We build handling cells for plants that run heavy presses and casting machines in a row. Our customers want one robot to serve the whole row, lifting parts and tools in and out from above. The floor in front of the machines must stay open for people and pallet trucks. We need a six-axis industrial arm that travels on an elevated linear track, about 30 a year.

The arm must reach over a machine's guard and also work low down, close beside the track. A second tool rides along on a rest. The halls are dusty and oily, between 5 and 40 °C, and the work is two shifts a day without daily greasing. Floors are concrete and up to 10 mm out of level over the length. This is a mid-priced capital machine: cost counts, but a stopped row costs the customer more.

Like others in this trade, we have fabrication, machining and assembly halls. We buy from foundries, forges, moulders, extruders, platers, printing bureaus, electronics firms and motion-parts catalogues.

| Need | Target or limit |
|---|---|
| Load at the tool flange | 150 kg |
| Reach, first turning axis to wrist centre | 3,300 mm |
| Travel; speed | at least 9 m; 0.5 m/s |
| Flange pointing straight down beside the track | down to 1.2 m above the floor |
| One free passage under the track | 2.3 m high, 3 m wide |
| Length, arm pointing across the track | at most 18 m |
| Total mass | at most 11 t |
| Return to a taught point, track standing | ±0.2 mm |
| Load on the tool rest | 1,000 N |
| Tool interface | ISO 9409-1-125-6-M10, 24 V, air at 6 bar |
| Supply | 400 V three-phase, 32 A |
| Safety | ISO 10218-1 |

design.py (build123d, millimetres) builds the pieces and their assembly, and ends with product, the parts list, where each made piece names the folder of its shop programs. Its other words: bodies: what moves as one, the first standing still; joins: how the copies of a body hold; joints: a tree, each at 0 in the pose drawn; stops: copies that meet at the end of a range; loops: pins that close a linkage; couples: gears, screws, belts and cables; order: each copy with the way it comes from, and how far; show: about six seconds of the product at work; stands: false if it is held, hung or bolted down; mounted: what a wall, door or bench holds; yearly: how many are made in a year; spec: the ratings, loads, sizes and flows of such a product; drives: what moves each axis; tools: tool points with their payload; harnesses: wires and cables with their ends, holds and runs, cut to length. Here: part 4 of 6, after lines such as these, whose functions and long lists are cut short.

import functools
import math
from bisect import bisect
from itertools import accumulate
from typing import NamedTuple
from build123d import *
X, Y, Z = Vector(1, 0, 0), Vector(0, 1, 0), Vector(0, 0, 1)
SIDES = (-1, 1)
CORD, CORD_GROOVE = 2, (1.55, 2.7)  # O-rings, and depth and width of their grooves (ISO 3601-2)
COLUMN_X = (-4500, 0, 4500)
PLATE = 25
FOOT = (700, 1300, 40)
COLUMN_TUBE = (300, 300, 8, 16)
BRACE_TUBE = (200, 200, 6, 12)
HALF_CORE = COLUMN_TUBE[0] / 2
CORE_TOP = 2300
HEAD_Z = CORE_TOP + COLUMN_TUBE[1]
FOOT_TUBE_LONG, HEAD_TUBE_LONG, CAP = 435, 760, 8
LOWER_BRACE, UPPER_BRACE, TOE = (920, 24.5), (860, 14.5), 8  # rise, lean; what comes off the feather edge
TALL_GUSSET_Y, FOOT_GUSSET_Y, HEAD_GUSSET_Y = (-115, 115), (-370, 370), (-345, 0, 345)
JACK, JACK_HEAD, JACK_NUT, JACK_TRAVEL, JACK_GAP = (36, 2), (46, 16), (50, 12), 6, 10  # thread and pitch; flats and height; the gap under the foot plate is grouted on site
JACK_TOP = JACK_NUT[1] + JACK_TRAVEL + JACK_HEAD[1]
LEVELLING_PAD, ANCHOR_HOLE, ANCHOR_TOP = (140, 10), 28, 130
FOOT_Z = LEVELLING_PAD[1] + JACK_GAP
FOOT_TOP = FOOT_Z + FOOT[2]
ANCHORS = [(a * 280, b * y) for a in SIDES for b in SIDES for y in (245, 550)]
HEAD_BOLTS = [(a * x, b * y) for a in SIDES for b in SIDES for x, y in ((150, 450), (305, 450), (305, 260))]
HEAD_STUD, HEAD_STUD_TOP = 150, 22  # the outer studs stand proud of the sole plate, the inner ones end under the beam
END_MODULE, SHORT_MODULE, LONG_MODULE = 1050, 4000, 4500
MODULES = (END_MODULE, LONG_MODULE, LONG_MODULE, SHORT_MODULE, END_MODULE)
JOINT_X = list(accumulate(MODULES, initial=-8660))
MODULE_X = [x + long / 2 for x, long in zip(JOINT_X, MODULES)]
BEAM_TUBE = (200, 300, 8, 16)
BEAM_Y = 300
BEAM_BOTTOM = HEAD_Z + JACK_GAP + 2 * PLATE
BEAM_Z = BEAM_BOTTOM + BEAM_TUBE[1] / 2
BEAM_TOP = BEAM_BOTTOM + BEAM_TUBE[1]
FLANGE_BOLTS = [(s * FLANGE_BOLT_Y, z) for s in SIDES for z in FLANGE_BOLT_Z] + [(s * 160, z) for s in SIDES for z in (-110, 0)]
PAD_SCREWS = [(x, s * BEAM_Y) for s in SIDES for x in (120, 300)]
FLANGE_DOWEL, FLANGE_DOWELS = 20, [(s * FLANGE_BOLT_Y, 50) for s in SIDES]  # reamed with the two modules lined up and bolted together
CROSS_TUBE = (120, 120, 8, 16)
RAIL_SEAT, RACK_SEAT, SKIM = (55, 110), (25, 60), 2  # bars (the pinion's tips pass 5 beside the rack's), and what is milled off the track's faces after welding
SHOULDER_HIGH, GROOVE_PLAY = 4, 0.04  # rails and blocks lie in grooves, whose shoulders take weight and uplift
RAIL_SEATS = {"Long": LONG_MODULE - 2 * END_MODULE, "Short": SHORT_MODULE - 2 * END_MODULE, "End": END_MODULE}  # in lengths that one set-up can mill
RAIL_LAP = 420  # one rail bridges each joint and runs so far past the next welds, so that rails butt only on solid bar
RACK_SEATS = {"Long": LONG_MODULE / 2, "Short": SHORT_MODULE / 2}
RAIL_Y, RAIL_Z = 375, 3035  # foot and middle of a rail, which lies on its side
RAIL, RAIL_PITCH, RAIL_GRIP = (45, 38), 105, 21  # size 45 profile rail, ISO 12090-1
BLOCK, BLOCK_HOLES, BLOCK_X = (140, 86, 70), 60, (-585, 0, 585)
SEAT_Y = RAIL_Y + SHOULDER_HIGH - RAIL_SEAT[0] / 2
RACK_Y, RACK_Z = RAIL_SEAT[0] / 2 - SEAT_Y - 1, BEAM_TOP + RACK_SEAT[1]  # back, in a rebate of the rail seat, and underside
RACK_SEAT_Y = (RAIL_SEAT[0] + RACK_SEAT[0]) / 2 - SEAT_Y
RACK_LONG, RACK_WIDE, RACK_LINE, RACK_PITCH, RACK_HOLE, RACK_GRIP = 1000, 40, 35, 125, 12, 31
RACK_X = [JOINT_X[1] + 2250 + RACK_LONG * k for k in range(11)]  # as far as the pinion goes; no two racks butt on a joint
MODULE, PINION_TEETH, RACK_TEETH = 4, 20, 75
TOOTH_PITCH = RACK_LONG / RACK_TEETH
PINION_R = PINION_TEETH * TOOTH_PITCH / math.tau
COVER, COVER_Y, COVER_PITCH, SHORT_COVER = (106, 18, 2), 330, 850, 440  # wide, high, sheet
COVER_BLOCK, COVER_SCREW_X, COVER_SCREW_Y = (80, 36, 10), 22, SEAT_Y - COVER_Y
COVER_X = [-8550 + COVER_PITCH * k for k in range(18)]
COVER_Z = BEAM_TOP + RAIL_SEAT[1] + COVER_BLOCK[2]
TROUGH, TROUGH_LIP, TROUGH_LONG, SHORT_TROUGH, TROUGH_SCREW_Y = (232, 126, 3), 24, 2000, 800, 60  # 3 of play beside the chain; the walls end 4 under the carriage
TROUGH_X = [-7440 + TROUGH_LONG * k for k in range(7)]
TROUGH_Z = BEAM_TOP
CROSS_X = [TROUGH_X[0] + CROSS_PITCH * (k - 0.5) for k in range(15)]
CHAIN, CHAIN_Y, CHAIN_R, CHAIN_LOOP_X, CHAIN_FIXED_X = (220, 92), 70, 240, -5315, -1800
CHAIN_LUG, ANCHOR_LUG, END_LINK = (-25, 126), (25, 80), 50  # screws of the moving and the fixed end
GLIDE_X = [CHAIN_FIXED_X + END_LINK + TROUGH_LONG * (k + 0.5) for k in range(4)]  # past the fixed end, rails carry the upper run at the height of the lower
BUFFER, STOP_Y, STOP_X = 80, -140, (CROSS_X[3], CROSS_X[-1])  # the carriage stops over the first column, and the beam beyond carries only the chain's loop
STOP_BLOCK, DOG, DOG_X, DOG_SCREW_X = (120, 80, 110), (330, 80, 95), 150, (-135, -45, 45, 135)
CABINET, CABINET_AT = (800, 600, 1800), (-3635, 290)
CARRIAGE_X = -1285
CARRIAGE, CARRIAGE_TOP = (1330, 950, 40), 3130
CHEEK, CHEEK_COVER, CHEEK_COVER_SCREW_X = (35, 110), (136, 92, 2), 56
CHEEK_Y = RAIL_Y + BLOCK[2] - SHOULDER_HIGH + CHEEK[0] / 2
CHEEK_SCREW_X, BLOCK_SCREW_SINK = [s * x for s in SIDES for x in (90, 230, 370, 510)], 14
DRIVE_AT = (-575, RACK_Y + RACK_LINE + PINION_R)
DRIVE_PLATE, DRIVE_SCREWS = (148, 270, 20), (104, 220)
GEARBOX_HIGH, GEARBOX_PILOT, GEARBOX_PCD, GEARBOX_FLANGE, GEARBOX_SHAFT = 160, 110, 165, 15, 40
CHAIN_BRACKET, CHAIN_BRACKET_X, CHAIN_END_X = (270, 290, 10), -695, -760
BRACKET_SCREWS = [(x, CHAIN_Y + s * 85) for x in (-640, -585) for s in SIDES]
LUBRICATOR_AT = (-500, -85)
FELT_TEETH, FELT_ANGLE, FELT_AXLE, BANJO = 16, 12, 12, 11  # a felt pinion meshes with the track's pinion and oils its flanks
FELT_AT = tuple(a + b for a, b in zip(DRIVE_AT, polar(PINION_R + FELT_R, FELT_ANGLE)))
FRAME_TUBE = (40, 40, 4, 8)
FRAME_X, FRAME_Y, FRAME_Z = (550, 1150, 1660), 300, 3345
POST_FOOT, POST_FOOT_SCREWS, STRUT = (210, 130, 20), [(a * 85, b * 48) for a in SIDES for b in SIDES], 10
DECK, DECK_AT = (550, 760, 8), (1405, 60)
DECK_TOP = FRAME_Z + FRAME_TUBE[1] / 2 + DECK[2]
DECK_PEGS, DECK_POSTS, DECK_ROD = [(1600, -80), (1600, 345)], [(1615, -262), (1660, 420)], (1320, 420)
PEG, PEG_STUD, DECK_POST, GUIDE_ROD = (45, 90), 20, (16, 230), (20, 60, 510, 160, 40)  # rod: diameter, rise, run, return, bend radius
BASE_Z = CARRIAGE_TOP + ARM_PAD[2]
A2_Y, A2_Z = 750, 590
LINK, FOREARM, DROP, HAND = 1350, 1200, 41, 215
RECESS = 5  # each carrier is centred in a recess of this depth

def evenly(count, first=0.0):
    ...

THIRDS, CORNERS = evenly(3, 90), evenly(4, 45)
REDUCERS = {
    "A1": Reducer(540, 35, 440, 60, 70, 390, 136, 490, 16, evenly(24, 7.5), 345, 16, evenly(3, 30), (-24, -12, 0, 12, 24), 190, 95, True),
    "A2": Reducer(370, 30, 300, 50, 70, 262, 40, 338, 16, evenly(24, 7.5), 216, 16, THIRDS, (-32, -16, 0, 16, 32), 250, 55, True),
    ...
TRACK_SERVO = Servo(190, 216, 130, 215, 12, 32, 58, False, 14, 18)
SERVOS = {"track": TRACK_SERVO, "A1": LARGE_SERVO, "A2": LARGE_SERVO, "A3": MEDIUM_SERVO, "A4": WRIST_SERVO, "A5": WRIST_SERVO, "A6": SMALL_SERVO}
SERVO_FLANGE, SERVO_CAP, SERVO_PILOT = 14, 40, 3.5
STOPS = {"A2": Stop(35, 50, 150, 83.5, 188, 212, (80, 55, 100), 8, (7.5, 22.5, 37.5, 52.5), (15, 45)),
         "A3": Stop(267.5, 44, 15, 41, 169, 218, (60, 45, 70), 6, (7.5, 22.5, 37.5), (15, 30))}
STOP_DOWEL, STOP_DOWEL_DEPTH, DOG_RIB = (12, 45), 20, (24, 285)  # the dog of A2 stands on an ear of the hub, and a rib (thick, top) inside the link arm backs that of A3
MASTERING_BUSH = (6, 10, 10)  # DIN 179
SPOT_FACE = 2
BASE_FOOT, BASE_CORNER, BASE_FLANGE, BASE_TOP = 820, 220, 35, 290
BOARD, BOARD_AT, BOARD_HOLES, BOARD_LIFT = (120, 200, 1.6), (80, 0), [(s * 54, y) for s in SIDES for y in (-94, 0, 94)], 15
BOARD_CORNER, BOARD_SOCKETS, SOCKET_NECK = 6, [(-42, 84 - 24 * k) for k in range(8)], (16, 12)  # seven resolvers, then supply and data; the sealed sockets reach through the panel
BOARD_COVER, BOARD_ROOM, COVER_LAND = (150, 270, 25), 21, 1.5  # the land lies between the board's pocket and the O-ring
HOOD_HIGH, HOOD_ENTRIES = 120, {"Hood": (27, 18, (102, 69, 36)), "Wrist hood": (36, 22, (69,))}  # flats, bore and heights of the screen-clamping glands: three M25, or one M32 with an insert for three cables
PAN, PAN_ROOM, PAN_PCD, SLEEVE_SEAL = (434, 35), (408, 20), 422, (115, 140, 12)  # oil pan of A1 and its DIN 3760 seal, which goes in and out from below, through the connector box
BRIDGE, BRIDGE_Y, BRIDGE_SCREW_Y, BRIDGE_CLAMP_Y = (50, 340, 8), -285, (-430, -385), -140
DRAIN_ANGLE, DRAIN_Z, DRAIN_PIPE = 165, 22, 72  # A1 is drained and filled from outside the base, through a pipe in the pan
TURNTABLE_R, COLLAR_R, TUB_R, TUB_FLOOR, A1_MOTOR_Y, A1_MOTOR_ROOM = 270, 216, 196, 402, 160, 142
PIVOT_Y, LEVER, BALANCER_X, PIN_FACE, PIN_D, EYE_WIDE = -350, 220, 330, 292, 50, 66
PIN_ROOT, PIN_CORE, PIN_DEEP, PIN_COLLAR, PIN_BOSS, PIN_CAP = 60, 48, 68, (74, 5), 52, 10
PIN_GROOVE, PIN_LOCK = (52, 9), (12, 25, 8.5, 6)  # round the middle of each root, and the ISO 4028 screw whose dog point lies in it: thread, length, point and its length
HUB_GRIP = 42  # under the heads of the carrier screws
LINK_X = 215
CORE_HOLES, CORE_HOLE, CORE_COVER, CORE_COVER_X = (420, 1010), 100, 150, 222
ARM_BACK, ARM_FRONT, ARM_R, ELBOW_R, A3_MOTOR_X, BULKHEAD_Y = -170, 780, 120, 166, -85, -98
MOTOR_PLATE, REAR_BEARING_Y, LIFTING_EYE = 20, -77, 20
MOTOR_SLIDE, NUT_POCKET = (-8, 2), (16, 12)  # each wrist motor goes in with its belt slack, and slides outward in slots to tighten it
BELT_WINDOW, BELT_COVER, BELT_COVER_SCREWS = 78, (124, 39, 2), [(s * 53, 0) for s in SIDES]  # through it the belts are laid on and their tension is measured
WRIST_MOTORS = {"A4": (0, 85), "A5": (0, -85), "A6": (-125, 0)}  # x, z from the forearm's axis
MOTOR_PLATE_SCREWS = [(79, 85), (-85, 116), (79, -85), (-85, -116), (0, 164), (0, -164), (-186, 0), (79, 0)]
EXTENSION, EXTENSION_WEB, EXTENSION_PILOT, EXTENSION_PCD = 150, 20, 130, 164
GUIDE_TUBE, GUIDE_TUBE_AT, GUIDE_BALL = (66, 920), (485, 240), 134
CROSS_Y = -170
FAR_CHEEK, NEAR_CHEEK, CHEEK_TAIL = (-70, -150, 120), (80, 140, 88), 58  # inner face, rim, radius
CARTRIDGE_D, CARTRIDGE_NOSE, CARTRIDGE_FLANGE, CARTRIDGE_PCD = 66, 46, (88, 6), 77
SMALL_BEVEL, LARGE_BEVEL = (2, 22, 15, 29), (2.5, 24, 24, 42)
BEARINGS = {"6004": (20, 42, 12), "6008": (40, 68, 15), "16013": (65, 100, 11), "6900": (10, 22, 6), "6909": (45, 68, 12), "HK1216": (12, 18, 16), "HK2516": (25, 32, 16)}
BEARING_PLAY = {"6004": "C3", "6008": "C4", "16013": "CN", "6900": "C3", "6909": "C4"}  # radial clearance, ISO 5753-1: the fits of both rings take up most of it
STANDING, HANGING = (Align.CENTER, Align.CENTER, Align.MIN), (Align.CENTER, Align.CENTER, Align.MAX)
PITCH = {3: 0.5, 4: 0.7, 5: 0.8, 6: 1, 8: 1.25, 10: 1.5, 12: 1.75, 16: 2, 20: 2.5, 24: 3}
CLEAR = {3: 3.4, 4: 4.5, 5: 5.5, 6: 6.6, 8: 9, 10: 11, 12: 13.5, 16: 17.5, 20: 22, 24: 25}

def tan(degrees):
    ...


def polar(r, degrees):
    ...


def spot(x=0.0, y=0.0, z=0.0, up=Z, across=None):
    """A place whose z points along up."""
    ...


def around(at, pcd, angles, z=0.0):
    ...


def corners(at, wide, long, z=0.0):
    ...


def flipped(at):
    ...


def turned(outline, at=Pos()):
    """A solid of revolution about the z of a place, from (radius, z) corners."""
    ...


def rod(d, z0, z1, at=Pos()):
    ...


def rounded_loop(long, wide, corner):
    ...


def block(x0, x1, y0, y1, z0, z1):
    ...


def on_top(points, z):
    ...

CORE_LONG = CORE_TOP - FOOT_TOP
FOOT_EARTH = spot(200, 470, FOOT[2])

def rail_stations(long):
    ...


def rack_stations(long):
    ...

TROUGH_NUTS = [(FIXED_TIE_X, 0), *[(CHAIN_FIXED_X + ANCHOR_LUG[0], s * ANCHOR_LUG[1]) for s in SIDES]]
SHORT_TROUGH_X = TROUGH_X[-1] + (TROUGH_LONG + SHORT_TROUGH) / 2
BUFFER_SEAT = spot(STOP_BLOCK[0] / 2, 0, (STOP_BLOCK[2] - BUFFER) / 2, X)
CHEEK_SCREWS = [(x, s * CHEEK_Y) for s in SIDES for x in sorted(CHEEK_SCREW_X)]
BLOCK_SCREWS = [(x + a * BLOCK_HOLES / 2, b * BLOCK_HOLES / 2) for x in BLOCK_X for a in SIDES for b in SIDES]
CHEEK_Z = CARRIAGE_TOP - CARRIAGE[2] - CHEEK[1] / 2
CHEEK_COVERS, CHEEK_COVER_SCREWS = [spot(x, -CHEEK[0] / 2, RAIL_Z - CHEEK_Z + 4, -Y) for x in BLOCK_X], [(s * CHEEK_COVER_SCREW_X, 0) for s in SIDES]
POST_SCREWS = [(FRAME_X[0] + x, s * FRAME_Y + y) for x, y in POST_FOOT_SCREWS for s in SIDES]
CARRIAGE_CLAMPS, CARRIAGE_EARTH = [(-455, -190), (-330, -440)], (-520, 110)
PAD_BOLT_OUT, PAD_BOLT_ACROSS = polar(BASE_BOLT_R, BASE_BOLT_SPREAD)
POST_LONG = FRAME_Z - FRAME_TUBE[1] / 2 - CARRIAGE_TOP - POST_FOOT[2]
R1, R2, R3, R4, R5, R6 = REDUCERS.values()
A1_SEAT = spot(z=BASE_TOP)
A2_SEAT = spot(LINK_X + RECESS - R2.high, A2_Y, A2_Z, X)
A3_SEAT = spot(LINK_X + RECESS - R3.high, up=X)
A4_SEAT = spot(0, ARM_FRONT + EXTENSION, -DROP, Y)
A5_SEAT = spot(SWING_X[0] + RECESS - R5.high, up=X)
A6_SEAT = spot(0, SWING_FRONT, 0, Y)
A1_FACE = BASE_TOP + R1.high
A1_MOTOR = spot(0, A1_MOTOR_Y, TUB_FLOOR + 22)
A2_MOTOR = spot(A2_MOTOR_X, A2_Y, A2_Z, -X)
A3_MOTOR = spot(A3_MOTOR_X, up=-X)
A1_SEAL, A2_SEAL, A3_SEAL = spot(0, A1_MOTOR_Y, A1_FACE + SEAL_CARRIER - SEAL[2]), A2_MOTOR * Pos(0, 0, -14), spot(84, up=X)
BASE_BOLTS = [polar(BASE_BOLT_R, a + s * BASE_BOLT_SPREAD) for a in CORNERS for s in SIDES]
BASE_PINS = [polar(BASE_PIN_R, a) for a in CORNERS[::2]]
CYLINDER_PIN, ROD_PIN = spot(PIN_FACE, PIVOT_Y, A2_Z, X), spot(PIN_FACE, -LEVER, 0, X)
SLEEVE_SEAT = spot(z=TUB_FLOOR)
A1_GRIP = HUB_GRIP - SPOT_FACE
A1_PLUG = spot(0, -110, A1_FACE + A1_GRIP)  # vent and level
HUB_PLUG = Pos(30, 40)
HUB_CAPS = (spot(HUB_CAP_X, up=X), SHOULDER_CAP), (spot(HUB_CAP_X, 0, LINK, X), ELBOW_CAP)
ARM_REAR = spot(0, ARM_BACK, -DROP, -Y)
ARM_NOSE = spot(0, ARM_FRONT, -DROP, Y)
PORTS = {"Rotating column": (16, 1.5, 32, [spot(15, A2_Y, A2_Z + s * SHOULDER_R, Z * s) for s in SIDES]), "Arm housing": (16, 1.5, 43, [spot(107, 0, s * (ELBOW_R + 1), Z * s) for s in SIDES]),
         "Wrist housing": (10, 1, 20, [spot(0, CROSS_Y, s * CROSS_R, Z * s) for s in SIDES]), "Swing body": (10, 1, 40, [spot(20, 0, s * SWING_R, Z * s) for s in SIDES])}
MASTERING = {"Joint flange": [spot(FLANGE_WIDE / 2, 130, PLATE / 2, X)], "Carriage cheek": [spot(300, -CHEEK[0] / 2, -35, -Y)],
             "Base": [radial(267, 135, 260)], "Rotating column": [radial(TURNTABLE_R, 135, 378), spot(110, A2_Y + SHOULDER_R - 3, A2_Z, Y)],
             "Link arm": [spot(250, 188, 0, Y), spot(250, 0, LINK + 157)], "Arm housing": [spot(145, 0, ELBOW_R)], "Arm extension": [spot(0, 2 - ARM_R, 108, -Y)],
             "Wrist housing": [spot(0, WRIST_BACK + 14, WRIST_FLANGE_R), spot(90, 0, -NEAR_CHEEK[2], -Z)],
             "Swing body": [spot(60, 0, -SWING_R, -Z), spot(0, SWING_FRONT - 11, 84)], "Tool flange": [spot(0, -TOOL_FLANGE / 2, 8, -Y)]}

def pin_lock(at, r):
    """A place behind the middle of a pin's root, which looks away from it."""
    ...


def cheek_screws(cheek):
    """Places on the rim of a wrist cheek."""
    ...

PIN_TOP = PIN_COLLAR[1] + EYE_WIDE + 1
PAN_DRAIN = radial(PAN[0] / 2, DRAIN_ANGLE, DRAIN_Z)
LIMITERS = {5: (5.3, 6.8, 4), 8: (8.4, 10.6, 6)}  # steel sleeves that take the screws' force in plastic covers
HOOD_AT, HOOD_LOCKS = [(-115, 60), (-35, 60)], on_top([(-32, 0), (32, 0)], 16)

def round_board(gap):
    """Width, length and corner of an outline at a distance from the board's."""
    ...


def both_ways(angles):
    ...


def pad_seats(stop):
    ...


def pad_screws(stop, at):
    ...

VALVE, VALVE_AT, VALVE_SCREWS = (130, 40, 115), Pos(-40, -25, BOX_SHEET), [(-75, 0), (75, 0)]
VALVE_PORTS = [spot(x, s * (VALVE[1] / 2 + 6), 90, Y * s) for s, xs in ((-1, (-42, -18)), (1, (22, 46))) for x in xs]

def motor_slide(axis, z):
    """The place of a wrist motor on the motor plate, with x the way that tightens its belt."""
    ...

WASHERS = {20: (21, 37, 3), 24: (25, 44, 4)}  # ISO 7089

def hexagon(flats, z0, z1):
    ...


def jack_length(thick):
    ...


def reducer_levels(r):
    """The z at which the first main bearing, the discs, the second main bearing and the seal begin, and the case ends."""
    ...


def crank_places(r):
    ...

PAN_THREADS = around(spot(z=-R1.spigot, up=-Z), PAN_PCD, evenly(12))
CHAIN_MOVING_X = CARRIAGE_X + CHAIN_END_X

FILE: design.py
def make_valve_terminal():
    with BuildPart() as valve:
        Box(*VALVE, align=STANDING)
        Box(VALVE[0] + 36, VALVE[1], 5, align=STANDING)
        with Locations(*VALVE_SCREWS):
            Hole(CLEAR[4] / 2)
        add([rod(13, -8, 0, port) for port in VALVE_PORTS])
    return valve.part


def make_guide_tube():
    d, long = GUIDE_TUBE
    ribs = [(d / 2 + dr, z + dz) for z in range(90, long - 100, 100) for dr, dz in ((0, -8), (5, -5), (5, 5), (0, 8))]
    with BuildPart() as tube:
        add(turned([(0, 0), (d / 2 + 5, 0), (d / 2 + 5, 15), (d / 2, 18), *ribs, (d / 2, long), (0, long)]))
        with Locations((0, 0, long)):
            Sphere(GUIDE_BALL / 2)
        add([rod(d - 10, 20, long), rod(14, 0, 20), rod(30, long, long + GUIDE_BALL)], mode=Mode.SUBTRACT)
    return tube.part


def make_bulkhead():
    """A socket or coupling that screws into a panel, with its terminals behind it."""
    with BuildPart() as part:
        add([hexagon(22, 0, 5), rod(17, 5, 20), rod(16, -14, 0)])
        add(rod(13, 10, 20) - rod(10, 10, 20), mode=Mode.SUBTRACT)
    return part.part


def make_board_socket():
    """IEC 61076-2-101, A-coded. It stands on the board, and its shoulder seals on the panel; pins and seal are left out"""
    d, long = SOCKET_NECK
    with BuildPart() as socket:
        add([rod(19, 0, BOARD_LIFT), rod(d, BOARD_LIFT, BOARD_LIFT + long)])
        add(rod(12, BOARD_LIFT + 3, BOARD_LIFT + long) - rod(8.2, BOARD_LIFT + 3, BOARD_LIFT + long), mode=Mode.SUBTRACT)
    return socket.part


def make_cover_seal():
    path = rounded_loop(*round_board(1 + COVER_LAND + CORD_GROOVE[1] / 2))
    with BuildPart() as seal:
        with BuildSketch(Plane(path @ 0, z_dir=path % 0)):
            Circle(CORD / 2)
        sweep(path=path)
    return seal.part


def make_hood_socket():
    with BuildPart() as part:
        add([block(-22, 22, -57, 57, 0, 4), block(-21, 21, -46, 46, 4, 28), block(-17, 17, -41, 41, -22, 0), block(-38, 38, -8, 8, 4, 16)])
        with Locations(*HOOD_LOCKS):
            Hole(3)
        with Locations(*corners(Pos(), 32, 103)):
            Hole(CLEAR[4] / 2)
    return part.part


def hood_exit(z):
    return spot(0, -74, z, -Y)


def make_hood(flats, bore, heights):
    """Two screws lock it on its socket; the cables leave downward."""
    with BuildPart() as hood:
        add(block(-25, 25, -50, 50, 16, HOOD_HIGH))
        fillet(hood.edges().group_by(Axis.Z)[-1], 4)
        add(block(-38, 38, -8, 8, 16, 22))
        for mouth in map(hood_exit, heights):
            add([rod(flats - 2, -40, 0, mouth), mouth * hexagon(flats, -24, -20), mouth * hexagon(flats, -14, -3)])
            add(rod(bore, -1, 0, mouth), mode=Mode.SUBTRACT)
        with Locations(*HOOD_LOCKS):
            Hole(CLEAR[6] / 2)
        add(block(-21, 21, -46, 46, 16, 28), mode=Mode.SUBTRACT)
    return hood.part


# ---------------------------------------------------------------- the copies and their places

PIECES, PLACES, BODY = {}, {}, {"frame": []}
S235, S355, SHEET, IRON, CAST_ALU, ALU, ALLOY = "mild steel S235", "structural steel S355", "steel DC01", "ductile iron", "aluminium A356", "aluminium 6061-T6", "alloy steel 42CrMo4"
VIOLET, WHITE, GREY, LILAC, YELLOW, GREEN = "#6c62b4 paint", "#f2f2f0 paint", "#d2d2d2 paint", "#a9aec9 paint", "#f5ee0a paint", "#2f9e3a paint"
ORANGE, BLACK, PLASTIC, TEAL = "#f07c00 paint", "#1c1b1e paint", "black plastic", "#0c5a58 paint"


def enter(name, body, places, entry):
    PIECES[name], PLACES[name] = entry, list(places)
    for k, copy in enumerate(every(name)):
        BODY.setdefault(body if isinstance(body, str) else body[k], []).append(copy)


def made(name, body, places, material, finish, **more):
    enter(name, body, places, {"folder": name.lower().replace(" ", "_"), "material": material, "finish": finish, **more})


def bought(name, body, places, what, finish=None, grams=None, **more):
    enter(name, body, places, {"bought": what, **({"finish": finish} if finish else {}), **({"grams": round(grams)} if grams else {}), **more})


def screws(name, body, places, m, long, standard="ISO4762"):
    SCREWS[name] = standard, m, long
    bought(name, body, places, f"{standard} M{m}x{long}")


def every(*names, where=lambda p: True):
    return [f"{name}-{k + 1}" for name in names for k, place in enumerate(PLACES[name]) if where(place.position)]


def place_of(copy):
    name, _, number = copy.rpartition("-")
    return PLACES[name][int(number) - 1]


def body_of(copy):
    return next(body for body, copies in BODY.items() if copy in copies)


def point(at, z=0.0):
    return [round(v, 4) for v in (at * Pos(0, 0, z)).position]


def way(at, local=Z):
    return [round(v, 6) for v in (at * Pos(local)).position - at.position]


def thread(at, m, deep, male=False, pitch=None):
    return {"male": male, "d": m, "pitch": pitch or PITCH[m], "from": point(at), "to": point(at, -deep)}


def stud(m, long, pitch=None):
    return [thread(Pos(), m, long, True, pitch)]


SCREWS = {}
HALF_TURNS = (Rot(0, 0, 0), Rot(0, 0, 180))
ACROSS = Rot(0, 0, 90)

# Columns
COLUMNS = [Pos(x) for x in COLUMN_X]


def on_columns(places):
    return [column * place for column in COLUMNS for place in places]


def brace_place(rise, lean, z, up):
    return spot(0, HALF_CORE + rise * tan(lean), z, X * -up, Vector(0, -polar(1, lean)[1], up * polar(1, lean)[0])) * Pos(0, -BRACE_TUBE[0] / 2)


def gusset_places(ys, z, up):
    return on_columns([turn * spot(HALF_CORE, y + up * PLATE / 2, z, Y * -up) for turn in HALF_TURNS for y in ys])


made("Levelling pad", "frame", on_columns(on_top(ANCHORS, 0)), S235, VIOLET)
made("Foot plate", "frame", on_columns([Pos(0, 0, FOOT_Z)]), S235, VIOLET)
made("Column core", "frame", on_columns([spot(0, 0, FOOT_TOP + CORE_LONG / 2, -X, Z)]), S235, VIOLET)
made("Foot tube", "frame", on_columns([Pos(0, s * (HALF_CORE + FOOT_TUBE_LONG / 2), FOOT_TOP + HALF_CORE) * ACROSS for s in SIDES]), S235, VIOLET)
made("Head tube", "frame", on_columns([Pos(0, 0, CORE_TOP + HALF_CORE) * ACROSS]), S235, VIOLET)
made("Tube cap", "frame", on_columns([spot(0, s * y, z + HALF_CORE, Y * s) for y, z in ((HALF_CORE + FOOT_TUBE_LONG, FOOT_TOP), (HEAD_TUBE_LONG / 2, CORE_TOP)) for s in SIDES]), S235, VIOLET)
made("Lower brace", "frame", on_columns([turn * brace_place(*LOWER_BRACE, FOOT_TOP + COLUMN_TUBE[1], 1) for turn in HALF_TURNS]), S235, VIOLET)
made("Upper brace", "frame", on_columns([turn * brace_place(*UPPER_BRACE, CORE_TOP, -1) for turn in HALF_TURNS]), S235, VIOLET)
made("Tall gusset", "frame", gusset_places(TALL_GUSSET_Y, FOOT_TOP, 1), S235, VIOLET)
made("Foot gusset", "frame", gusset_places(FOOT_GUSSET_Y, FOOT_TOP, 1), S235, VIOLET)
made("Head gusset", "frame", gusset_places(HEAD_GUSSET_Y, HEAD_Z, -1), S235, VIOLET)
made("End gusset", "frame", on_columns([turn * ACROSS * spot(HEAD_TUBE_LONG / 2 + CAP, -PLATE / 2, HEAD_Z, Y) for turn in HALF_TURNS]), S235, VIOLET)
made("Head plate", "frame", on_columns([Pos(0, 0, HEAD_Z)]), S235, VIOLET)
# The anchors go 210 into the concrete; only what stands above the floor is drawn
bought("Anchor", "frame", PLACES["Levelling pad"], "bonded anchor stud M24, the length above the floor", "blackened steel", threads=[thread(Pos(0, 0, ANCHOR_TOP), 24, ANCHOR_TOP, True)])
for name, tips, m, thick, colour in (("Foot jack", on_top(ANCHORS, LEVELLING_PAD[1]), 24, FOOT[2], "#14501e paint"), ("Head jack", [spot(x, y, BEAM_BOTTOM - PLATE, -Z) for x, y in HEAD_BOLTS], 20, PLATE, "#8c1410 paint")):
    what, long = f"hollow levelling screw M{JACK[0]}x{JACK[1]} for an M{m} stud, steel 8.8, with lock nut", jack_length(thick)
    bought(name, "frame", on_columns(tips), what, colour, material="steel C45", threads=[thread(Pos(0, 0, long), JACK[0], long, True, JACK[1])])
    bought(f"{name} nut", "frame", [p * Pos(0, 0, JACK_GAP + thick) for p in PLACES[name]], what, "blackened steel", threads=[thread(Pos(0, 0, JACK_NUT[1]), JACK[0], JACK_NUT[1], pitch=JACK[1])])
bought("Anchor washer", "frame", on_columns(on_top(ANCHORS, FOOT_TOP + JACK_TOP)), "ISO7089 M24")
bought("Anchor nut", "frame", [p * Pos(0, 0, WASHERS[24][2]) for p in PLACES["Anchor washer"]], "ISO4032 M24", "blackened steel")
bought("Head washer", "frame", on_columns([spot(x, y, HEAD_Z - JACK_TOP, -Z) for x, y in HEAD_BOLTS]), "ISO7089 M20")
bought("Head stud", "frame", on_columns([spot(x, y, BEAM_BOTTOM + (HEAD_STUD_TOP if abs(y) > BEAM_Y + BEAM_TUBE[0] / 2 else -1) - HEAD_STUD) for x, y in HEAD_BOLTS]),
       f"stud DIN 976 M20x{HEAD_STUD}, 8.8", "zinc steel", threads=[thread(Pos(0, 0, HEAD_STUD), 20, HEAD_STUD, True)])
bought("Head nut", "frame", [p * Pos(0, 0, WASHERS[20][2]) for p in PLACES["Head washer"]], "ISO4032 M20")

# Beam
SIZE_NAMES = {LONG_MODULE: "Long", SHORT_MODULE: "Short", END_MODULE: "End"}
NEAR_RAIL = spot(0, -RAIL_Y, RAIL_Z, -Y)
for long, size in SIZE_NAMES.items():
    middles = [Pos(x) for x, other in zip(MODULE_X, MODULES) if other == long]
    both = [middle * turn for middle in middles for turn in HALF_TURNS]
    made(f"{size} side beam", "frame", [p * Pos(0, -BEAM_Y, BEAM_Z) for p in both], S235, GREY)
    seats = [Pos(x + s * long / 2) for x in JOINT_X[1:-1] for s in SIDES] if long == END_MODULE else middles
    made(f"{size} rail seat", "frame", [p * turn * Pos(0, -SEAT_Y, BEAM_TOP + RAIL_SEAT[1] / 2) for p in seats for turn in HALF_TURNS], S235, GREY)
    if size in RACK_SEATS:
        made(f"{size} rack seat", "frame", [p * Pos(s * RACK_SEATS[size] / 2, RACK_SEAT_Y, BEAM_TOP + RACK_SEAT[1] / 2) for p in middles for s in SIDES], S235, GREY)
RAILS = {"Long rail": RAIL_SEATS["Long"] - 2 * RAIL_LAP, "Short rail": RAIL_SEATS["Short"] - 2 * RAIL_LAP, "Joint rail": 2 * (END_MODULE + RAIL_LAP), "End rail": 2 * END_MODULE + RAIL_LAP}
RAIL_X = MODULE_X[1:3], MODULE_X[3:4], JOINT_X[2:4], (JOINT_X[1] + RAIL_LAP / 2, JOINT_X[4] - RAIL_LAP / 2)
for (name, long), middles in zip(RAILS.items(), RAIL_X):
    bought(name, "frame", [Pos(x) * turn * NEAR_RAIL for x in middles for turn in HALF_TURNS], f"profile rail size 45 x {long}, hardened and ground, ends matched for butting", TEAL, 10.4 * long,
           material="bearing steel 100Cr6")
made("Joint flange", "frame", [spot(x + s * long / 2, 0, BEAM_Z, X * -s, Y * -s) for x, long in zip(MODULE_X, MODULES) for s in SIDES], S235, GREY)
made("Cross tube", "frame", [Pos(x, 0, BEAM_TOP - CROSS_TUBE[1] / 2) * ACROSS for x in CROSS_X], S235, GREY)
made("Sole plate", "frame", on_columns([Pos(0, 0, BEAM_BOTTOM - PLATE)]), S235, VIOLET)
made("Joint pad", "frame", [Pos(x, 0, BEAM_BOTTOM - PLATE) * turn for x in JOINT_X[1:-1] for turn in HALF_TURNS], S235, WHITE)
screws("Pad screw", "frame", [pad * spot(x, y, 0, -Z) for pad in PLACES["Joint pad"] for x, y in PAD_SCREWS], 8, 35)
made("Stop block", "frame", [Pos(x, STOP_Y, BEAM_TOP + STOP_BLOCK[2] / 2) * turn for x, turn in zip(STOP_X, HALF_TURNS)], S235, GREY)
FLANGE_JOINTS = [spot(x, y, BEAM_Z + z, X) for x in JOINT_X[1:-1] for y, z in FLANGE_BOLTS]

screws("Flange bolt", "frame", [p * Pos(0, 0, PLATE) for p in FLANGE_JOINTS], 20, 75, "ISO4017")
bought("Flange nut", "frame", [flipped(p) * Pos(0, 0, PLATE) for p in FLANGE_JOINTS], "ISO4032 M20")
bought("Flange dowel", "frame", [spot(x - PLATE, y, BEAM_Z + z, X) for x in JOINT_X[1:-1] for y, z in FLANGE_DOWELS], f"ISO2338 {FLANGE_DOWEL}x{2 * PLATE}")
bought("Buffer", "frame", [p * BUFFER_SEAT for p in PLACES["Stop block"]], "polyurethane buffer 80 x 80 with M12 stud", PLASTIC, 400, threads=stud(12, 24))
screws("Rail screw", "frame", [rail * Pos(x, 0, RAIL_GRIP) for name, long in RAILS.items() for rail in PLACES[name] for x in rail_stations(long)], 12, 40)
RACK_SET = "helical rack and pinion set, module 4, 20 teeth, hardened and ground"
bought("Rack", "frame", [Pos(x, RACK_Y, RACK_Z) for x in RACK_X], RACK_SET, "blackened steel", 10700)
screws("Rack screw", "frame", [rack * Pos(x, RACK_HOLE, RACK_GRIP) for rack in PLACES["Rack"] for x in rack_stations(RACK_LONG)], 8, 45)
made("Cover block", "frame", [Pos(x, s * SEAT_Y, COVER_Z - COVER_BLOCK[2] / 2) for x in (*COVER_X, COVER_X[-1] + SHORT_COVER) for s in SIDES], S235, GREEN)
made("Rail cover", "frame", [Pos(x + COVER_PITCH / 2) * turn * spot(0, -COVER_Y, COVER_Z + COVER[2], -Z) for x in COVER_X[:-1] for turn in HALF_TURNS], SHEET, YELLOW)
made("Short rail cover", "frame", [Pos(COVER_X[-1] + SHORT_COVER / 2) * turn * spot(0, -COVER_Y, COVER_Z + COVER[2], -Z) for turn in HALF_TURNS], SHEET, YELLOW)
screws("Cover screw", "frame", [flipped(cover * Pos(s * (pitch / 2 - COVER_SCREW_X), COVER_SCREW_Y)) for name, pitch in (("Rail cover", COVER_PITCH), ("Short rail cover", SHORT_COVER))
                                for cover in PLACES[name] for s in SIDES], 6, 10, "ISO7380")
made("Trough", "frame", [Pos(x, CHAIN_Y, TROUGH_Z) for x in TROUGH_X], SHEET, "#b4b0ae paint")
made("Short trough", "frame", [Pos(SHORT_TROUGH_X, CHAIN_Y, TROUGH_Z)], SHEET, "#b4b0ae paint")
screws("Trough screw", "frame", [Pos(x, CHAIN_Y + s * TROUGH_SCREW_Y, TROUGH_Z + TROUGH[2] + 3 * (x > CHAIN_FIXED_X)) for x in CROSS_X for s in SIDES], 6, 16, "ISO7380")
bought("Cabinet", "frame", [Pos(*CABINET_AT)], "robot controller cabinet, 400 V 16 kVA, with seven servo amplifiers, 24 V supply, two-channel stop circuit and air service unit", WHITE, 200000)

# Carriage, drive and platform
C = Pos(CARRIAGE_X)
DRIVE = C * Pos(*DRIVE_AT, CARRIAGE_TOP + DRIVE_PLATE[2])
PINION_ANGLE = -90 - math.degrees((DRIVE.position.X - RACK_X[0]) % TOOTH_PITCH / PINION_R)
PINION_TURN = Rot(0, 0, PINION_ANGLE)
GEARBOX_RATIO = 16
GEARBOX = f"planetary gearbox {GEARBOX_RATIO}:1, size 140, 450 Nm, with sun gear for the motor shaft"
bought("Guide block", "carriage", [C * turn * NEAR_RAIL * Pos(x) for turn in HALF_TURNS for x in BLOCK_X], "ball guide block size 45 with wipers and oil cartridge, 78 kN", "steel", 2800,
       threads=[thread(p, 10, 17) for p in corners(spot(z=BLOCK[2]), BLOCK_HOLES, BLOCK_HOLES)])
made("Carriage cheek", "carriage", [C * turn * Pos(0, -CHEEK_Y, CHEEK_Z) for turn in HALF_TURNS], S235, LILAC)
screws("Block screw", "carriage", [C * turn * NEAR_RAIL * Pos(x, y, BLOCK[2] - SHOULDER_HIGH + CHEEK[0] - BLOCK_SCREW_SINK) for turn in HALF_TURNS for x, y in BLOCK_SCREWS], 10, 30)
made("Cheek cover", "carriage", [cheek * cover for cheek in PLACES["Carriage cheek"] for cover in CHEEK_COVERS], SHEET, LILAC)
screws("Cheek cover screw", "carriage", [cover * p for cover in PLACES["Cheek cover"] for p in on_top(CHEEK_COVER_SCREWS, CHEEK_COVER[2])], 5, 10, "ISO7380")
made("Carriage plate", "carriage", [C * Pos(0, 0, CARRIAGE_TOP - CARRIAGE[2])], S235, WHITE)
made("Stop dog", "carriage", [C * Pos(DOG_X, STOP_Y, CARRIAGE_TOP - CARRIAGE[2] - DOG[2] / 2)], S235, GREY)
screws("Dog screw", "carriage", [PLACES["Stop dog"][0] * spot(x, 0, -DOG[2] / 2, -Z) for x in DOG_SCREW_X], 16, 120)
screws("Earth screw", ["frame", "carriage"], [PLACES["Foot plate"][0] * FOOT_EARTH, C * Pos(*CARRIAGE_EARTH, CARRIAGE_TOP)], 8, 14)
screws("Cheek screw", "carriage", [C * p for p in on_top(CHEEK_SCREWS, CARRIAGE_TOP)], 12, 60)
made("Drive plate", "carriage", [DRIVE * Pos(0, 0, -DRIVE_PLATE[2])], S235, WHITE)
screws("Drive plate screw", "carriage", corners(DRIVE, *DRIVE_SCREWS), 12, 40)
bought("Gearbox case", "carriage", [DRIVE], GEARBOX, WHITE, 11000, threads=[thread(p, 12, 40) for p in around(spot(z=GEARBOX_HIGH), TRACK_SERVO.pcd, CORNERS)])
bought("Gearbox output", "pinion", [DRIVE * PINION_TURN], GEARBOX, "steel", 5000, threads=[thread(spot(z=RACK_Z - DRIVE.position.Z, up=-Z), 12, 28)])
screws("Gearbox screw", "carriage", around(DRIVE, GEARBOX_PCD, CORNERS, GEARBOX_FLANGE), 10, 30)
bought("Pinion", "pinion", [C * Pos(*DRIVE_AT, RACK_Z) * PINION_TURN], RACK_SET, "steel", 1400)
bought("Pinion washer", "pinion", [flipped(PLACES["Pinion"][0])], "large washer DIN 440 for M12", "zinc steel")
screws("Pinion screw", "pinion", [PLACES["Pinion washer"][0] * Pos(0, 0, 4)], 12, 25)
bought("Lube pipe", "carriage", [C * Pos(*LUBRICATOR_AT, CARRIAGE_TOP - CARRIAGE[2])], "steel oil pipe 6 with a banjo M16x1.5 and an eye 10", "steel", 80,
       threads=[thread(spot(up=-Z), 16, 12, True, 1.5)])
FELT_SET = f"lubricating pinion of felt, module {MODULE}, {FELT_TEETH} helical teeth, on a hollow axle with M10 stud"
FELT_TURN = Rot(0, 0, FELT_ANGLE + 180 + 180 / FELT_TEETH - (PINION_ANGLE - FELT_ANGLE) * PINION_TEETH / FELT_TEETH)
bought("Felt axle", "carriage", [C * Pos(*FELT_AT, CARRIAGE_TOP - CARRIAGE[2])], FELT_SET, "steel", 90, threads=[thread(spot(up=-Z), 10, 16, True)])
bought("Felt pinion", "felt pinion", [C * Pos(*FELT_AT, RACK_Z) * FELT_TURN], FELT_SET, "felt", 50, material="felt")
bought("Lubricator", "carriage", [C * Pos(*LUBRICATOR_AT, CARRIAGE_TOP)], "automatic lubricator 500 cm3, gas-driven", "#c050a8 plastic", 900, threads=stud(16, 20, 1.5))
made("Chain bracket", "carriage", [C * Pos(CHAIN_BRACKET_X, CHAIN_Y, CARRIAGE_TOP)], S235, GREY)
screws("Bracket screw", "carriage", [C * p for p in on_top(BRACKET_SCREWS, CARRIAGE_TOP + CHAIN_BRACKET[2])], 12, 30)
ENERGY_CHAIN = "energy chain 190 x 76 inside, R240, 7.8 m, with end brackets and PE-faced glide rails"
bought("Chain anchor", "frame", [Pos(CHAIN_FIXED_X, CHAIN_Y, TROUGH_Z + TROUGH[2])], ENERGY_CHAIN, PLASTIC, 400, material="PA6-GF30")
bought("Drag chain", "carriage", [Pos(0, CHAIN_Y)], ENERGY_CHAIN, "#b9b9b9 plastic", 32000, material="PA6-GF30")
bought("Glide rail", "frame", [Pos(x, CHAIN_Y, TROUGH_Z + TROUGH[2]) * turn for x in GLIDE_X for turn in HALF_TURNS], ENERGY_CHAIN, "aluminium", 3400)
screws("Chain screw", ["frame"] * 2 + ["carriage"] * 2, [Pos(x + lug[0], CHAIN_Y + s * lug[1], z + 4)
       for x, lug, z in ((CHAIN_FIXED_X, ANCHOR_LUG, TROUGH_Z + TROUGH[2]), (CHAIN_MOVING_X, CHAIN_LUG, CARRIAGE_TOP + CHAIN_BRACKET[2])) for s in SIDES], 6, 16)
bought("Trough nut", "frame", [spot(x, CHAIN_Y + y, TROUGH_Z, -Z) for x, y in TROUGH_NUTS], "ISO7040 M6")
made("Post foot", "carriage", [C * Pos(FRAME_X[0], s * FRAME_Y, CARRIAGE_TOP) for s in SIDES], S235, GREY)
made("Frame post", "carriage", [p * spot(0, 0, POST_FOOT[2] + POST_LONG / 2, -X, Z) for p in PLACES["Post foot"]], S235, GREY)
made("Frame side", "carriage", [C * Pos((FRAME_X[0] + FRAME_X[2]) / 2, s * FRAME_Y, FRAME_Z) for s in SIDES], S235, GREY)
made("Frame cross", "carriage", [C * Pos(x, 0, FRAME_Z) * ACROSS for x in FRAME_X], S235, GREY)
made("Frame middle", "carriage", [C * Pos((FRAME_X[0] + FRAME_X[1]) / 2, 0, FRAME_Z)], S235, GREY)
made("Frame strut", "carriage", [C * spot(FRAME_X[0], s * (FRAME_Y + (FRAME_TUBE[0] + STRUT) / 2) + STRUT / 2, FRAME_Z, -Y) for s in SIDES], S235, GREY)
made("Deck", "carriage", [C * Pos(*DECK_AT, DECK_TOP - DECK[2])], S235, WHITE)
made("Guide rod", "carriage", [C * Pos(*DECK_ROD, DECK_TOP)], S235, GREY)
screws("Platform screw", "carriage", [C * p for p in on_top(POST_SCREWS, CARRIAGE_TOP + POST_FOOT[2])], 12, 40)
made("Deck peg", "carriage", [C * p for p in on_top(DECK_PEGS, DECK_TOP)], "free-cutting steel 11SMnPb30", "zinc steel", threads=[thread(Pos(0, 0, -2), 10, PEG_STUD - 2, True)])
bought("Peg nut", "carriage", [flipped(p * Pos(0, 0, -DECK[2])) for p in PLACES["Deck peg"]], "ISO7040 M10")
made("Deck post", "carriage", [C * p for p in on_top(DECK_POSTS, DECK_TOP)], "steel C45", "zinc steel")
screws("Deck post screw", "carriage", [flipped(p * Pos(0, 0, -DECK[2])) for p in PLACES["Deck post"]], 10, 20)
bought("Clamp lever", "carriage", [p * Pos(0, 0, DECK_POST[1]) for p in PLACES["Deck post"]], "clamping lever with M10 stud", PLASTIC, 90, threads=stud(10, 16))
bought("Ball knob", "carriage", [PLACES["Guide rod"][0] * spot(-GUIDE_ROD[2], y, GUIDE_ROD[1], -Y) for y in (-65, 20 - GUIDE_ROD[3])],
       "phenolic ball 44, bored 20", PLASTIC, 45)

# Arm
O = C * Pos(0, 0, BASE_Z)
S = O * Pos(0, A2_Y, A2_Z)
E = S * Pos(0, 0, LINK)
W = E * Pos(0, FOREARM, -DROP)
made("Arm pad", "carriage", [C * Rot(0, 0, a - 90) * Pos(0, PAD_BOLT_OUT, CARRIAGE_TOP) for a in CORNERS], S235, "zinc steel")
bought("Base pin", "carriage", [O * Pos(x, y, -50) for x, y in BASE_PINS], "ISO2338 20x80")
made("Base", "carriage", [O], IRON, BLACK)
bought("Base washer", "carriage", [O * p for p in on_top(BASE_BOLTS, BASE_FLANGE - SPOT_FACE)], "ISO7089 M24")
screws("Base bolt", "carriage", [p * Pos(0, 0, WASHERS[24][2]) for p in PLACES["Base washer"]], 24, 90, "ISO4017")
made("Cable bridge", "carriage", [O * Pos(0, BRIDGE_Y, -BRIDGE[2])], S235, "zinc steel")
screws("Bridge screw", "carriage", [O * spot(0, y, -BRIDGE[2], -Z) for y in BRIDGE_SCREW_Y], 8, 20, "ISO7380")
made("Seal carrier", "column", [O * Pos(0, A1_MOTOR_Y, A1_FACE)], "steel C45", "steel")
made("Rotating column", "column", [O], IRON, ORANGE)
made("Cable sleeve", "column", [O * SLEEVE_SEAT], "steel C45", "blackened steel")
made("Oil pan", "carriage", [O * A1_SEAT * Pos(0, 0, -R1.spigot - PAN[1])], ALU, "aluminium")
screws("Pan screw", "carriage", [O * A1_SEAT * p * Pos(0, 0, PAN[1]) for p in PAN_THREADS], 6, 45)
bought("Sleeve seal", "carriage", PLACES["Oil pan"], "radial shaft seal DIN 3760 115x140x12", "#5a2a20 plastic", 110, material="rubber FKM")
made("Link arm", "link", [S], IRON, ORANGE)
made("Shoulder cap", "link", [S], "PA12", ORANGE)
made("Elbow cap", "link", [S], "PA12", ORANGE)
bought("Cap limiter", "link", [S * seat for seat, _ in HUB_CAPS], "compression limiter for M8, 6 long", "zinc steel")
screws("Hub cap screw", "link", [S * seat * Pos(0, 0, 6) for seat, _ in HUB_CAPS], 8, 20)
made("Core cover", "link", [S * spot(CORE_COVER_X, 0, z, -X) for z in CORE_HOLES], SHEET, ORANGE)
screws("Core cover screw", "link", [p for cover in PLACES["Core cover"] for p in around(cover, CORE_COVER - 20, CORNERS, 2)], 6, 12, "ISO7380")
made("Arm housing", "arm", [E], CAST_ALU, ORANGE)
made("Arm extension", "arm", [E * ARM_NOSE], ALU, ORANGE)
screws("Extension screw", "arm", around(E * ARM_NOSE, EXTENSION_PCD, evenly(12, 15), EXTENSION_WEB), 12, 40)
made("Motor plate", "arm", [E * ARM_REAR], ALU, ORANGE)
screws("Motor plate screw", "arm", [E * ARM_REAR * p for p in on_top(MOTOR_PLATE_SCREWS, MOTOR_PLATE)], 8, 35)
bought("Motor nut", "arm", [E * ARM_REAR * flipped(p) for axis in WRIST_MOTORS for p in around(motor_slide(axis, NUT_POCKET[1]), SERVOS[axis].pcd, CORNERS)],
       "square nut DIN 557 M8 with retaining spring", "zinc steel", threads=[thread(spot(z=6.5), 8, 6.5)])
made("Belt cover", "arm", [E * ARM_REAR * Pos(0, 0, MOTOR_PLATE)], SHEET, ORANGE)
screws("Belt cover screw", "arm", [PLACES["Belt cover"][0] * p for p in on_top(BELT_COVER_SCREWS, BELT_COVER[2])], 4, 10)
made("Wrist housing", "wrist", [W], CAST_ALU, ORANGE)
made("Near wrist cover", "wrist", [W], "PA12", ORANGE)
made("Far wrist cover", "wrist", [W], "PA12", ORANGE)
bought("Cover limiter", "wrist", [W * p for cheek in (NEAR_CHEEK, FAR_CHEEK) for p in cheek_screws(cheek)], "compression limiter for M5, 4 long", "zinc steel")
screws("Wrist cover screw", "wrist", [p * Pos(0, 0, LIMITERS[5][2]) for p in PLACES["Cover limiter"]], 5, 14)
made("Swing body", "swing", [W], CAST_ALU, ORANGE)
made("Tool flange", "flange", [W * A6_SEAT * Pos(0, 0, R6.high)], ALLOY, "blackened steel")

# Reducers: place, body of the case, body of the carrier, lengths of case and carrier screws, grip of the carrier screws
JOINTS = {"A1": (O * A1_SEAT, "carriage", "column", 65, 65, A1_GRIP), "A2": (O * A2_SEAT, "column", "link", 60, 65, HUB_GRIP), "A3": (E * A3_SEAT, "arm", "link", 50, 60, HUB_GRIP),
          "A4": (E * A4_SEAT, "arm", "wrist", 45, 85, 0), "A5": (W * A5_SEAT, "wrist", "swing", 40, 75, 0), "A6": (W * A6_SEAT, "swing", "flange", 35, 16, 5)}
UNIT = {axis: f"{axis} cycloidal reducer {r.ratio}:1, flange {r.d}, with main bearings and seal, " + ("in oil" if r.cranks else "packed with grease") for axis, r in REDUCERS.items()}
for axis, (at, fixed, moving, case_screw, carrier_screw, grip) in JOINTS.items():
    r, grams = REDUCERS[axis], REDUCERS[axis].kg * 1000
    low, discs, upper, seal, _ = reducer_levels(r)
    tapped = [] if r.through else [thread(p, r.out_m, 1.75 * r.out_m) for p in around(Pos(), r.out_pcd, r.out_angles, r.high)]
    bought(f"{axis} reducer case", fixed, [at], UNIT[axis], BLACK, 0.38 * grams, threads=[thread(p, 6, 12) for p in PAN_THREADS if r is R1])
    bought(f"{axis} main bearing", fixed, [at * Pos(0, 0, z) for z in (low, upper)], UNIT[axis], "steel", 0.03 * grams)
    bought(f"{axis} output seal", fixed, [at * Pos(0, 0, seal)], UNIT[axis], "#5a2a20 plastic", 0.002 * grams)
    bought(f"{axis} carrier", moving, [at], UNIT[axis], "steel", 0.35 * grams, threads=tapped)
    bought(f"{axis} cycloid disc", moving, [at * Pos(0, 0, z) for z in (discs, (discs + upper) / 2)], UNIT[axis], "steel", 0.06 * grams)
    if r.cranks:
        bought(f"{axis} crankshaft", moving, [at * p for p in crank_places(r)], UNIT[axis], "steel", 0.02 * grams)
    shared = [(STOPS[axis].middle + a) % 360 for a in both_ways(STOPS[axis].screws)] if axis in STOPS else []
    if shared:
        stop = STOPS[axis]
        top, middle = stop.top - LINK_X - RECESS + r.high, at * Rot(0, 0, stop.middle)
        made(f"{axis} stop", fixed, [middle * Pos(0, 0, top - stop.pad[1])], S355, "blackened steel")
        bought(f"{axis} stop pad", fixed, [PLACES[f"{axis} stop"][0] * seat for seat in pad_seats(stop)],
               f"polyurethane block buffer {' x '.join(map(str, stop.pad))}, 95 Shore A, on a steel plate", PLASTIC)
        screws(f"{axis} pad screw", fixed, [p for pad in PLACES[f"{axis} stop pad"] for p in pad_screws(stop, pad * Pos(0, 0, stop.m))], stop.m, {8: 20, 6: 16}[stop.m])
        bought(f"{axis} stop dowel", fixed, around(middle, r.pcd, both_ways(stop.dowels), r.flange + STOP_DOWEL_DEPTH - STOP_DOWEL[1]), "hardened dowel pin ISO 8734 {}x{}".format(*STOP_DOWEL), "steel")
        screws(f"{axis} stop screw", fixed, around(at, r.pcd, shared, top - r.m), r.m, {16: 75, 12: 65}[r.m])
    heads = [flipped(p) for p in around(at, r.pcd, r.angles)] if r is R5 else around(at, r.pcd, [a for a in r.angles if a not in shared], r.flange)
    screws(f"{axis} case screw", fixed, heads, r.m, case_screw)
    heads = [flipped(p) for p in around(at, r.out_pcd, r.out_angles, low + r.out_m + 1)] if r.through else around(at, r.out_pcd, r.out_angles, r.high + grip)
    screws(f"{axis} carrier screw", moving, heads, r.out_m, carrier_screw)

# Motors: place, the body that carries it
REAR = {axis: E * spot(x, ARM_BACK - MOTOR_PLATE, z - DROP, Y, -X) for axis, (x, z) in WRIST_MOTORS.items()}
MOTORS = {"track": (DRIVE * spot(0, 0, GEARBOX_HIGH, -Z, Y), "carriage"), "A1": (O * flipped(A1_MOTOR), "column"), "A2": (O * flipped(A2_MOTOR) * Rot(0, 0, 90), "column"),
          "A3": (E * flipped(A3_MOTOR) * Rot(0, 0, -90), "arm"), **{axis: (at, "arm") for axis, at in REAR.items()}}
for axis, (at, carrier) in MOTORS.items():
    s, name = SERVOS[axis], axis.capitalize()
    what = f"{axis} AC servo motor 400 V {s.torque / 4:g} kW, {s.torque} Nm, 4500 rpm at most, flange {s.square}, pilot {s.pilot}, with 24 V spring brake, resolver and Pt1000 winding sensor"
    for part, share, finish in (("motor", 0.28, BLACK), ("stator", 0.36, "copper"), ("brake", 0.12, "steel"), ("resolver", 0.02, "steel")):
        bought(f"{name} {part}", carrier, [at], what, finish, 1000 * s.kg * share)
    bought(f"{name} rotor", f"{axis} rotor", [at], what, "steel", 220 * s.kg, threads=[thread(spot(z=s.reach), 8, 20)])
    screws(f"{name} motor screw", carrier, [flipped(p) for p in around(at, s.pcd, CORNERS, -SERVO_FLANGE)], s.m, 30)
bought("Gearbox input", "track rotor", [MOTORS["track"][0]], GEARBOX, "steel", 600)
bought("A1 input gear", "A1 rotor", [MOTORS["A1"][0]], UNIT["A1"], "steel", 500)
bought("A1 centre gear", "A1 centre gear", [O * A1_SEAT], UNIT["A1"], "steel", 6000)
bought("A2 input gear", "A2 rotor", [MOTORS["A2"][0]], UNIT["A2"], "steel", 700)
bought("A3 input gear", "A3 rotor", [MOTORS["A3"][0]], UNIT["A3"], "steel", 1200)
bought("Shaft seal", ["column", "column", "arm"], [O * A1_SEAL, O * A2_SEAL, E * A3_SEAL], "radial shaft seal DIN 3760 45x62x8", "#5a2a20 plastic", 20, material="rubber FKM")
bought("Oil plug", ["column", "link", "link"], [O * A1_PLUG, *[S * spot(LINK_X + RECESS + HUB_GRIP, 0, z, X) * HUB_PLUG for z in (0, LINK)]],
       "screw plug DIN 908 M16x1.5 with seal", "zinc steel", 25, threads=stud(16, 12, 1.5))
bought("Drain pipe", "carriage", [PLACES["Oil pan"][0] * PAN_DRAIN], f"oil drain pipe {DRAIN_PIPE} long, with taper thread M12x1.5 and screw cap", "zinc steel", 70, threads=stud(12, 10, 1.5))
for name, housings in (("Drain plug", ("Rotating column", "Arm housing")), ("Grease plug", ("Wrist housing", "Swing body"))):
    m, pitch, *_ = PORTS[housings[0]]
    bought(name, [body_of(f"{housing}-1") for housing in housings for _ in SIDES], [PLACES[housing][0] * port * Pos(0, 0, -1) for housing in housings for port in PORTS[housing][3]],
           f"taper screw plug DIN 906 M{m}x{pitch}", "zinc steel", threads=stud(m, m // 2 + 2, pitch))
GAUGED = [({"Joint flange": "Joint flange-5", "Carriage cheek": "Carriage cheek-2"}.get(name, f"{name}-1"), seat) for name, seats in MASTERING.items() for seat in seats]
bought("Mastering bush", [body_of(link) for link, _ in GAUGED], [place_of(link) * seat * Pos(0, 0, -MASTERING_BUSH[2] - 1) for link, seat in GAUGED], "hardened bush DIN 179 A 6x10x10", "steel")

# Balancer
BALANCER = "hydropneumatic balancer cylinder, 438 stroke, 30 kN, with nitrogen bottle and bushed eyes"
bought("Balancer cylinder", "balancer", [O * Pos(BALANCER_X, PIVOT_Y, A2_Z)], BALANCER, BLACK, 36000)
bought("Balancer rod", "balancer rod", [S * Pos(BALANCER_X, -LEVER)], BALANCER, BLACK, 10000)

made("Balancer pin", ["column", "link"], [O * CYLINDER_PIN, S * ROD_PIN], ALLOY, "blackened steel")
made("Cylinder cap", "column", [O * CYLINDER_PIN * Pos(0, 0, PIN_TOP)], S235, BLACK)
made("Rod cap", "link", [S * ROD_PIN * Pos(0, 0, PIN_TOP)], S235, ORANGE)
bought("Pin lock", ["column", "link"], [pin_lock(p, PIN_GROOVE[0] / 2 + PIN_LOCK[1]) for p in PLACES["Balancer pin"]], "set screw with dog point ISO 4028 M{}x{}".format(*PIN_LOCK), "blackened steel",
       threads=stud(PIN_LOCK[0], PIN_LOCK[1] - PIN_LOCK[3]))
screws("Pin screw", ["column", "link"], [p * Pos(0, 0, PIN_TOP + PIN_CAP) for p in PLACES["Balancer pin"]], 12, 35)

# Wrist drive. Each bevel gear has its apex at its place; one of each pair is turned by half a tooth.
SHAFT_LINE = E * spot(0, 0, -DROP, Y)
SMALL_HALF, LARGE_HALF = Rot(0, 0, 180 / SMALL_BEVEL[1]), Rot(0, 0, 180 / LARGE_BEVEL[1])
SHAFT_BEVEL = W * spot(0, CROSS_Y, 0, -Y)
SPINDLES = {"A6 cross": (W * spot(0, CROSS_Y, 0, X), SMALL_HALF, "wrist"), "A6 idler": (W * spot(up=X), SMALL_HALF, "wrist"),
            "A6 input": (W * spot(up=Y), Rot(), "swing"), "A5 cross": (W * spot(0, CROSS_Y, 0, -X), LARGE_HALF, "wrist")}
TURNED = [at * turn for at, turn, _ in SPINDLES.values()]
CARRIERS = [carrier for _, _, carrier in SPINDLES.values()]
BELT = "toothed belt {} AT5/{}, high-power polyurethane with high-flex steel cords"
MITRE_GEAR = "case-hardened and ground mitre gear, module {}, {} teeth, bore {} with flat"
O_RINGS = {"Cartridge O-ring": CARTRIDGE_D - 3, "Holder O-ring": BEARINGS["6909"][1] - 3}
JOINS = []


def pulleys(name, shafts, places, teeth, bore):
    """Pulleys in a cone press fit: two screws draw the taper bush tight on the flat or key of the shaft."""
    what = f"flanged pulley AT5, {teeth} teeth, with taper clamping bush {bore}"
    for part in ("pulley", "bush"):
        bought(f"{name} {part}", [body_of(shaft) for shaft in shafts], places, what, "steel")
    JOINS.extend([bush, shaft, "press"] for bush, shaft in zip(every(f"{name} bush"), shafts))


def bearings(name, size, places, shafts, housings, floats=False):
    """Ball bearings as two rings, pressed on their shafts and, unless they float there, into their housings."""
    what = f"BEARING {size}" if size in ("6004", "6900") else f"deep-groove ball bearing {size}-2RS {BEARING_PLAY[size]}, {'x'.join(map(str, BEARINGS[size]))}"
    for ring, seats in (("inner", shafts), ("outer", housings)):
        bought(f"{name} {ring}", [body_of(seat) for seat in seats], places, what, "steel", clearance=BEARING_PLAY[size])
        JOINS.extend([copy, seat, "press"] for copy, seat in zip(every(f"{name} {ring}"), seats) if seats is shafts or not floats)


def wheels(name, what, places, shafts):
    """Gears in a sealed bath of fluid gear grease (NLGI 00), each pressed on the flatted end of its shaft; their thrust holds them to its shoulder."""
    bought(name, [body_of(shaft) for shaft in shafts], places, what, "steel")
    JOINS.extend([copy, shaft, "press"] for copy, shaft in zip(every(name), shafts))


def seals(name, size, places, housings):
    """Each is pressed into its housing with its lip toward the grease, and passes flats and grooves on a fitting sleeve. They bear the 0.2 bar of a warm wrist, so its rooms have no vent."""
    bought(name, [body_of(housing) for housing in housings], places, "radial shaft seal DIN 3760 {}x{}x{}".format(*size), "#5a2a20 plastic", material="rubber FKM")
    JOINS.extend([copy, housing, "press"] for copy, housing in zip(every(name), housings))
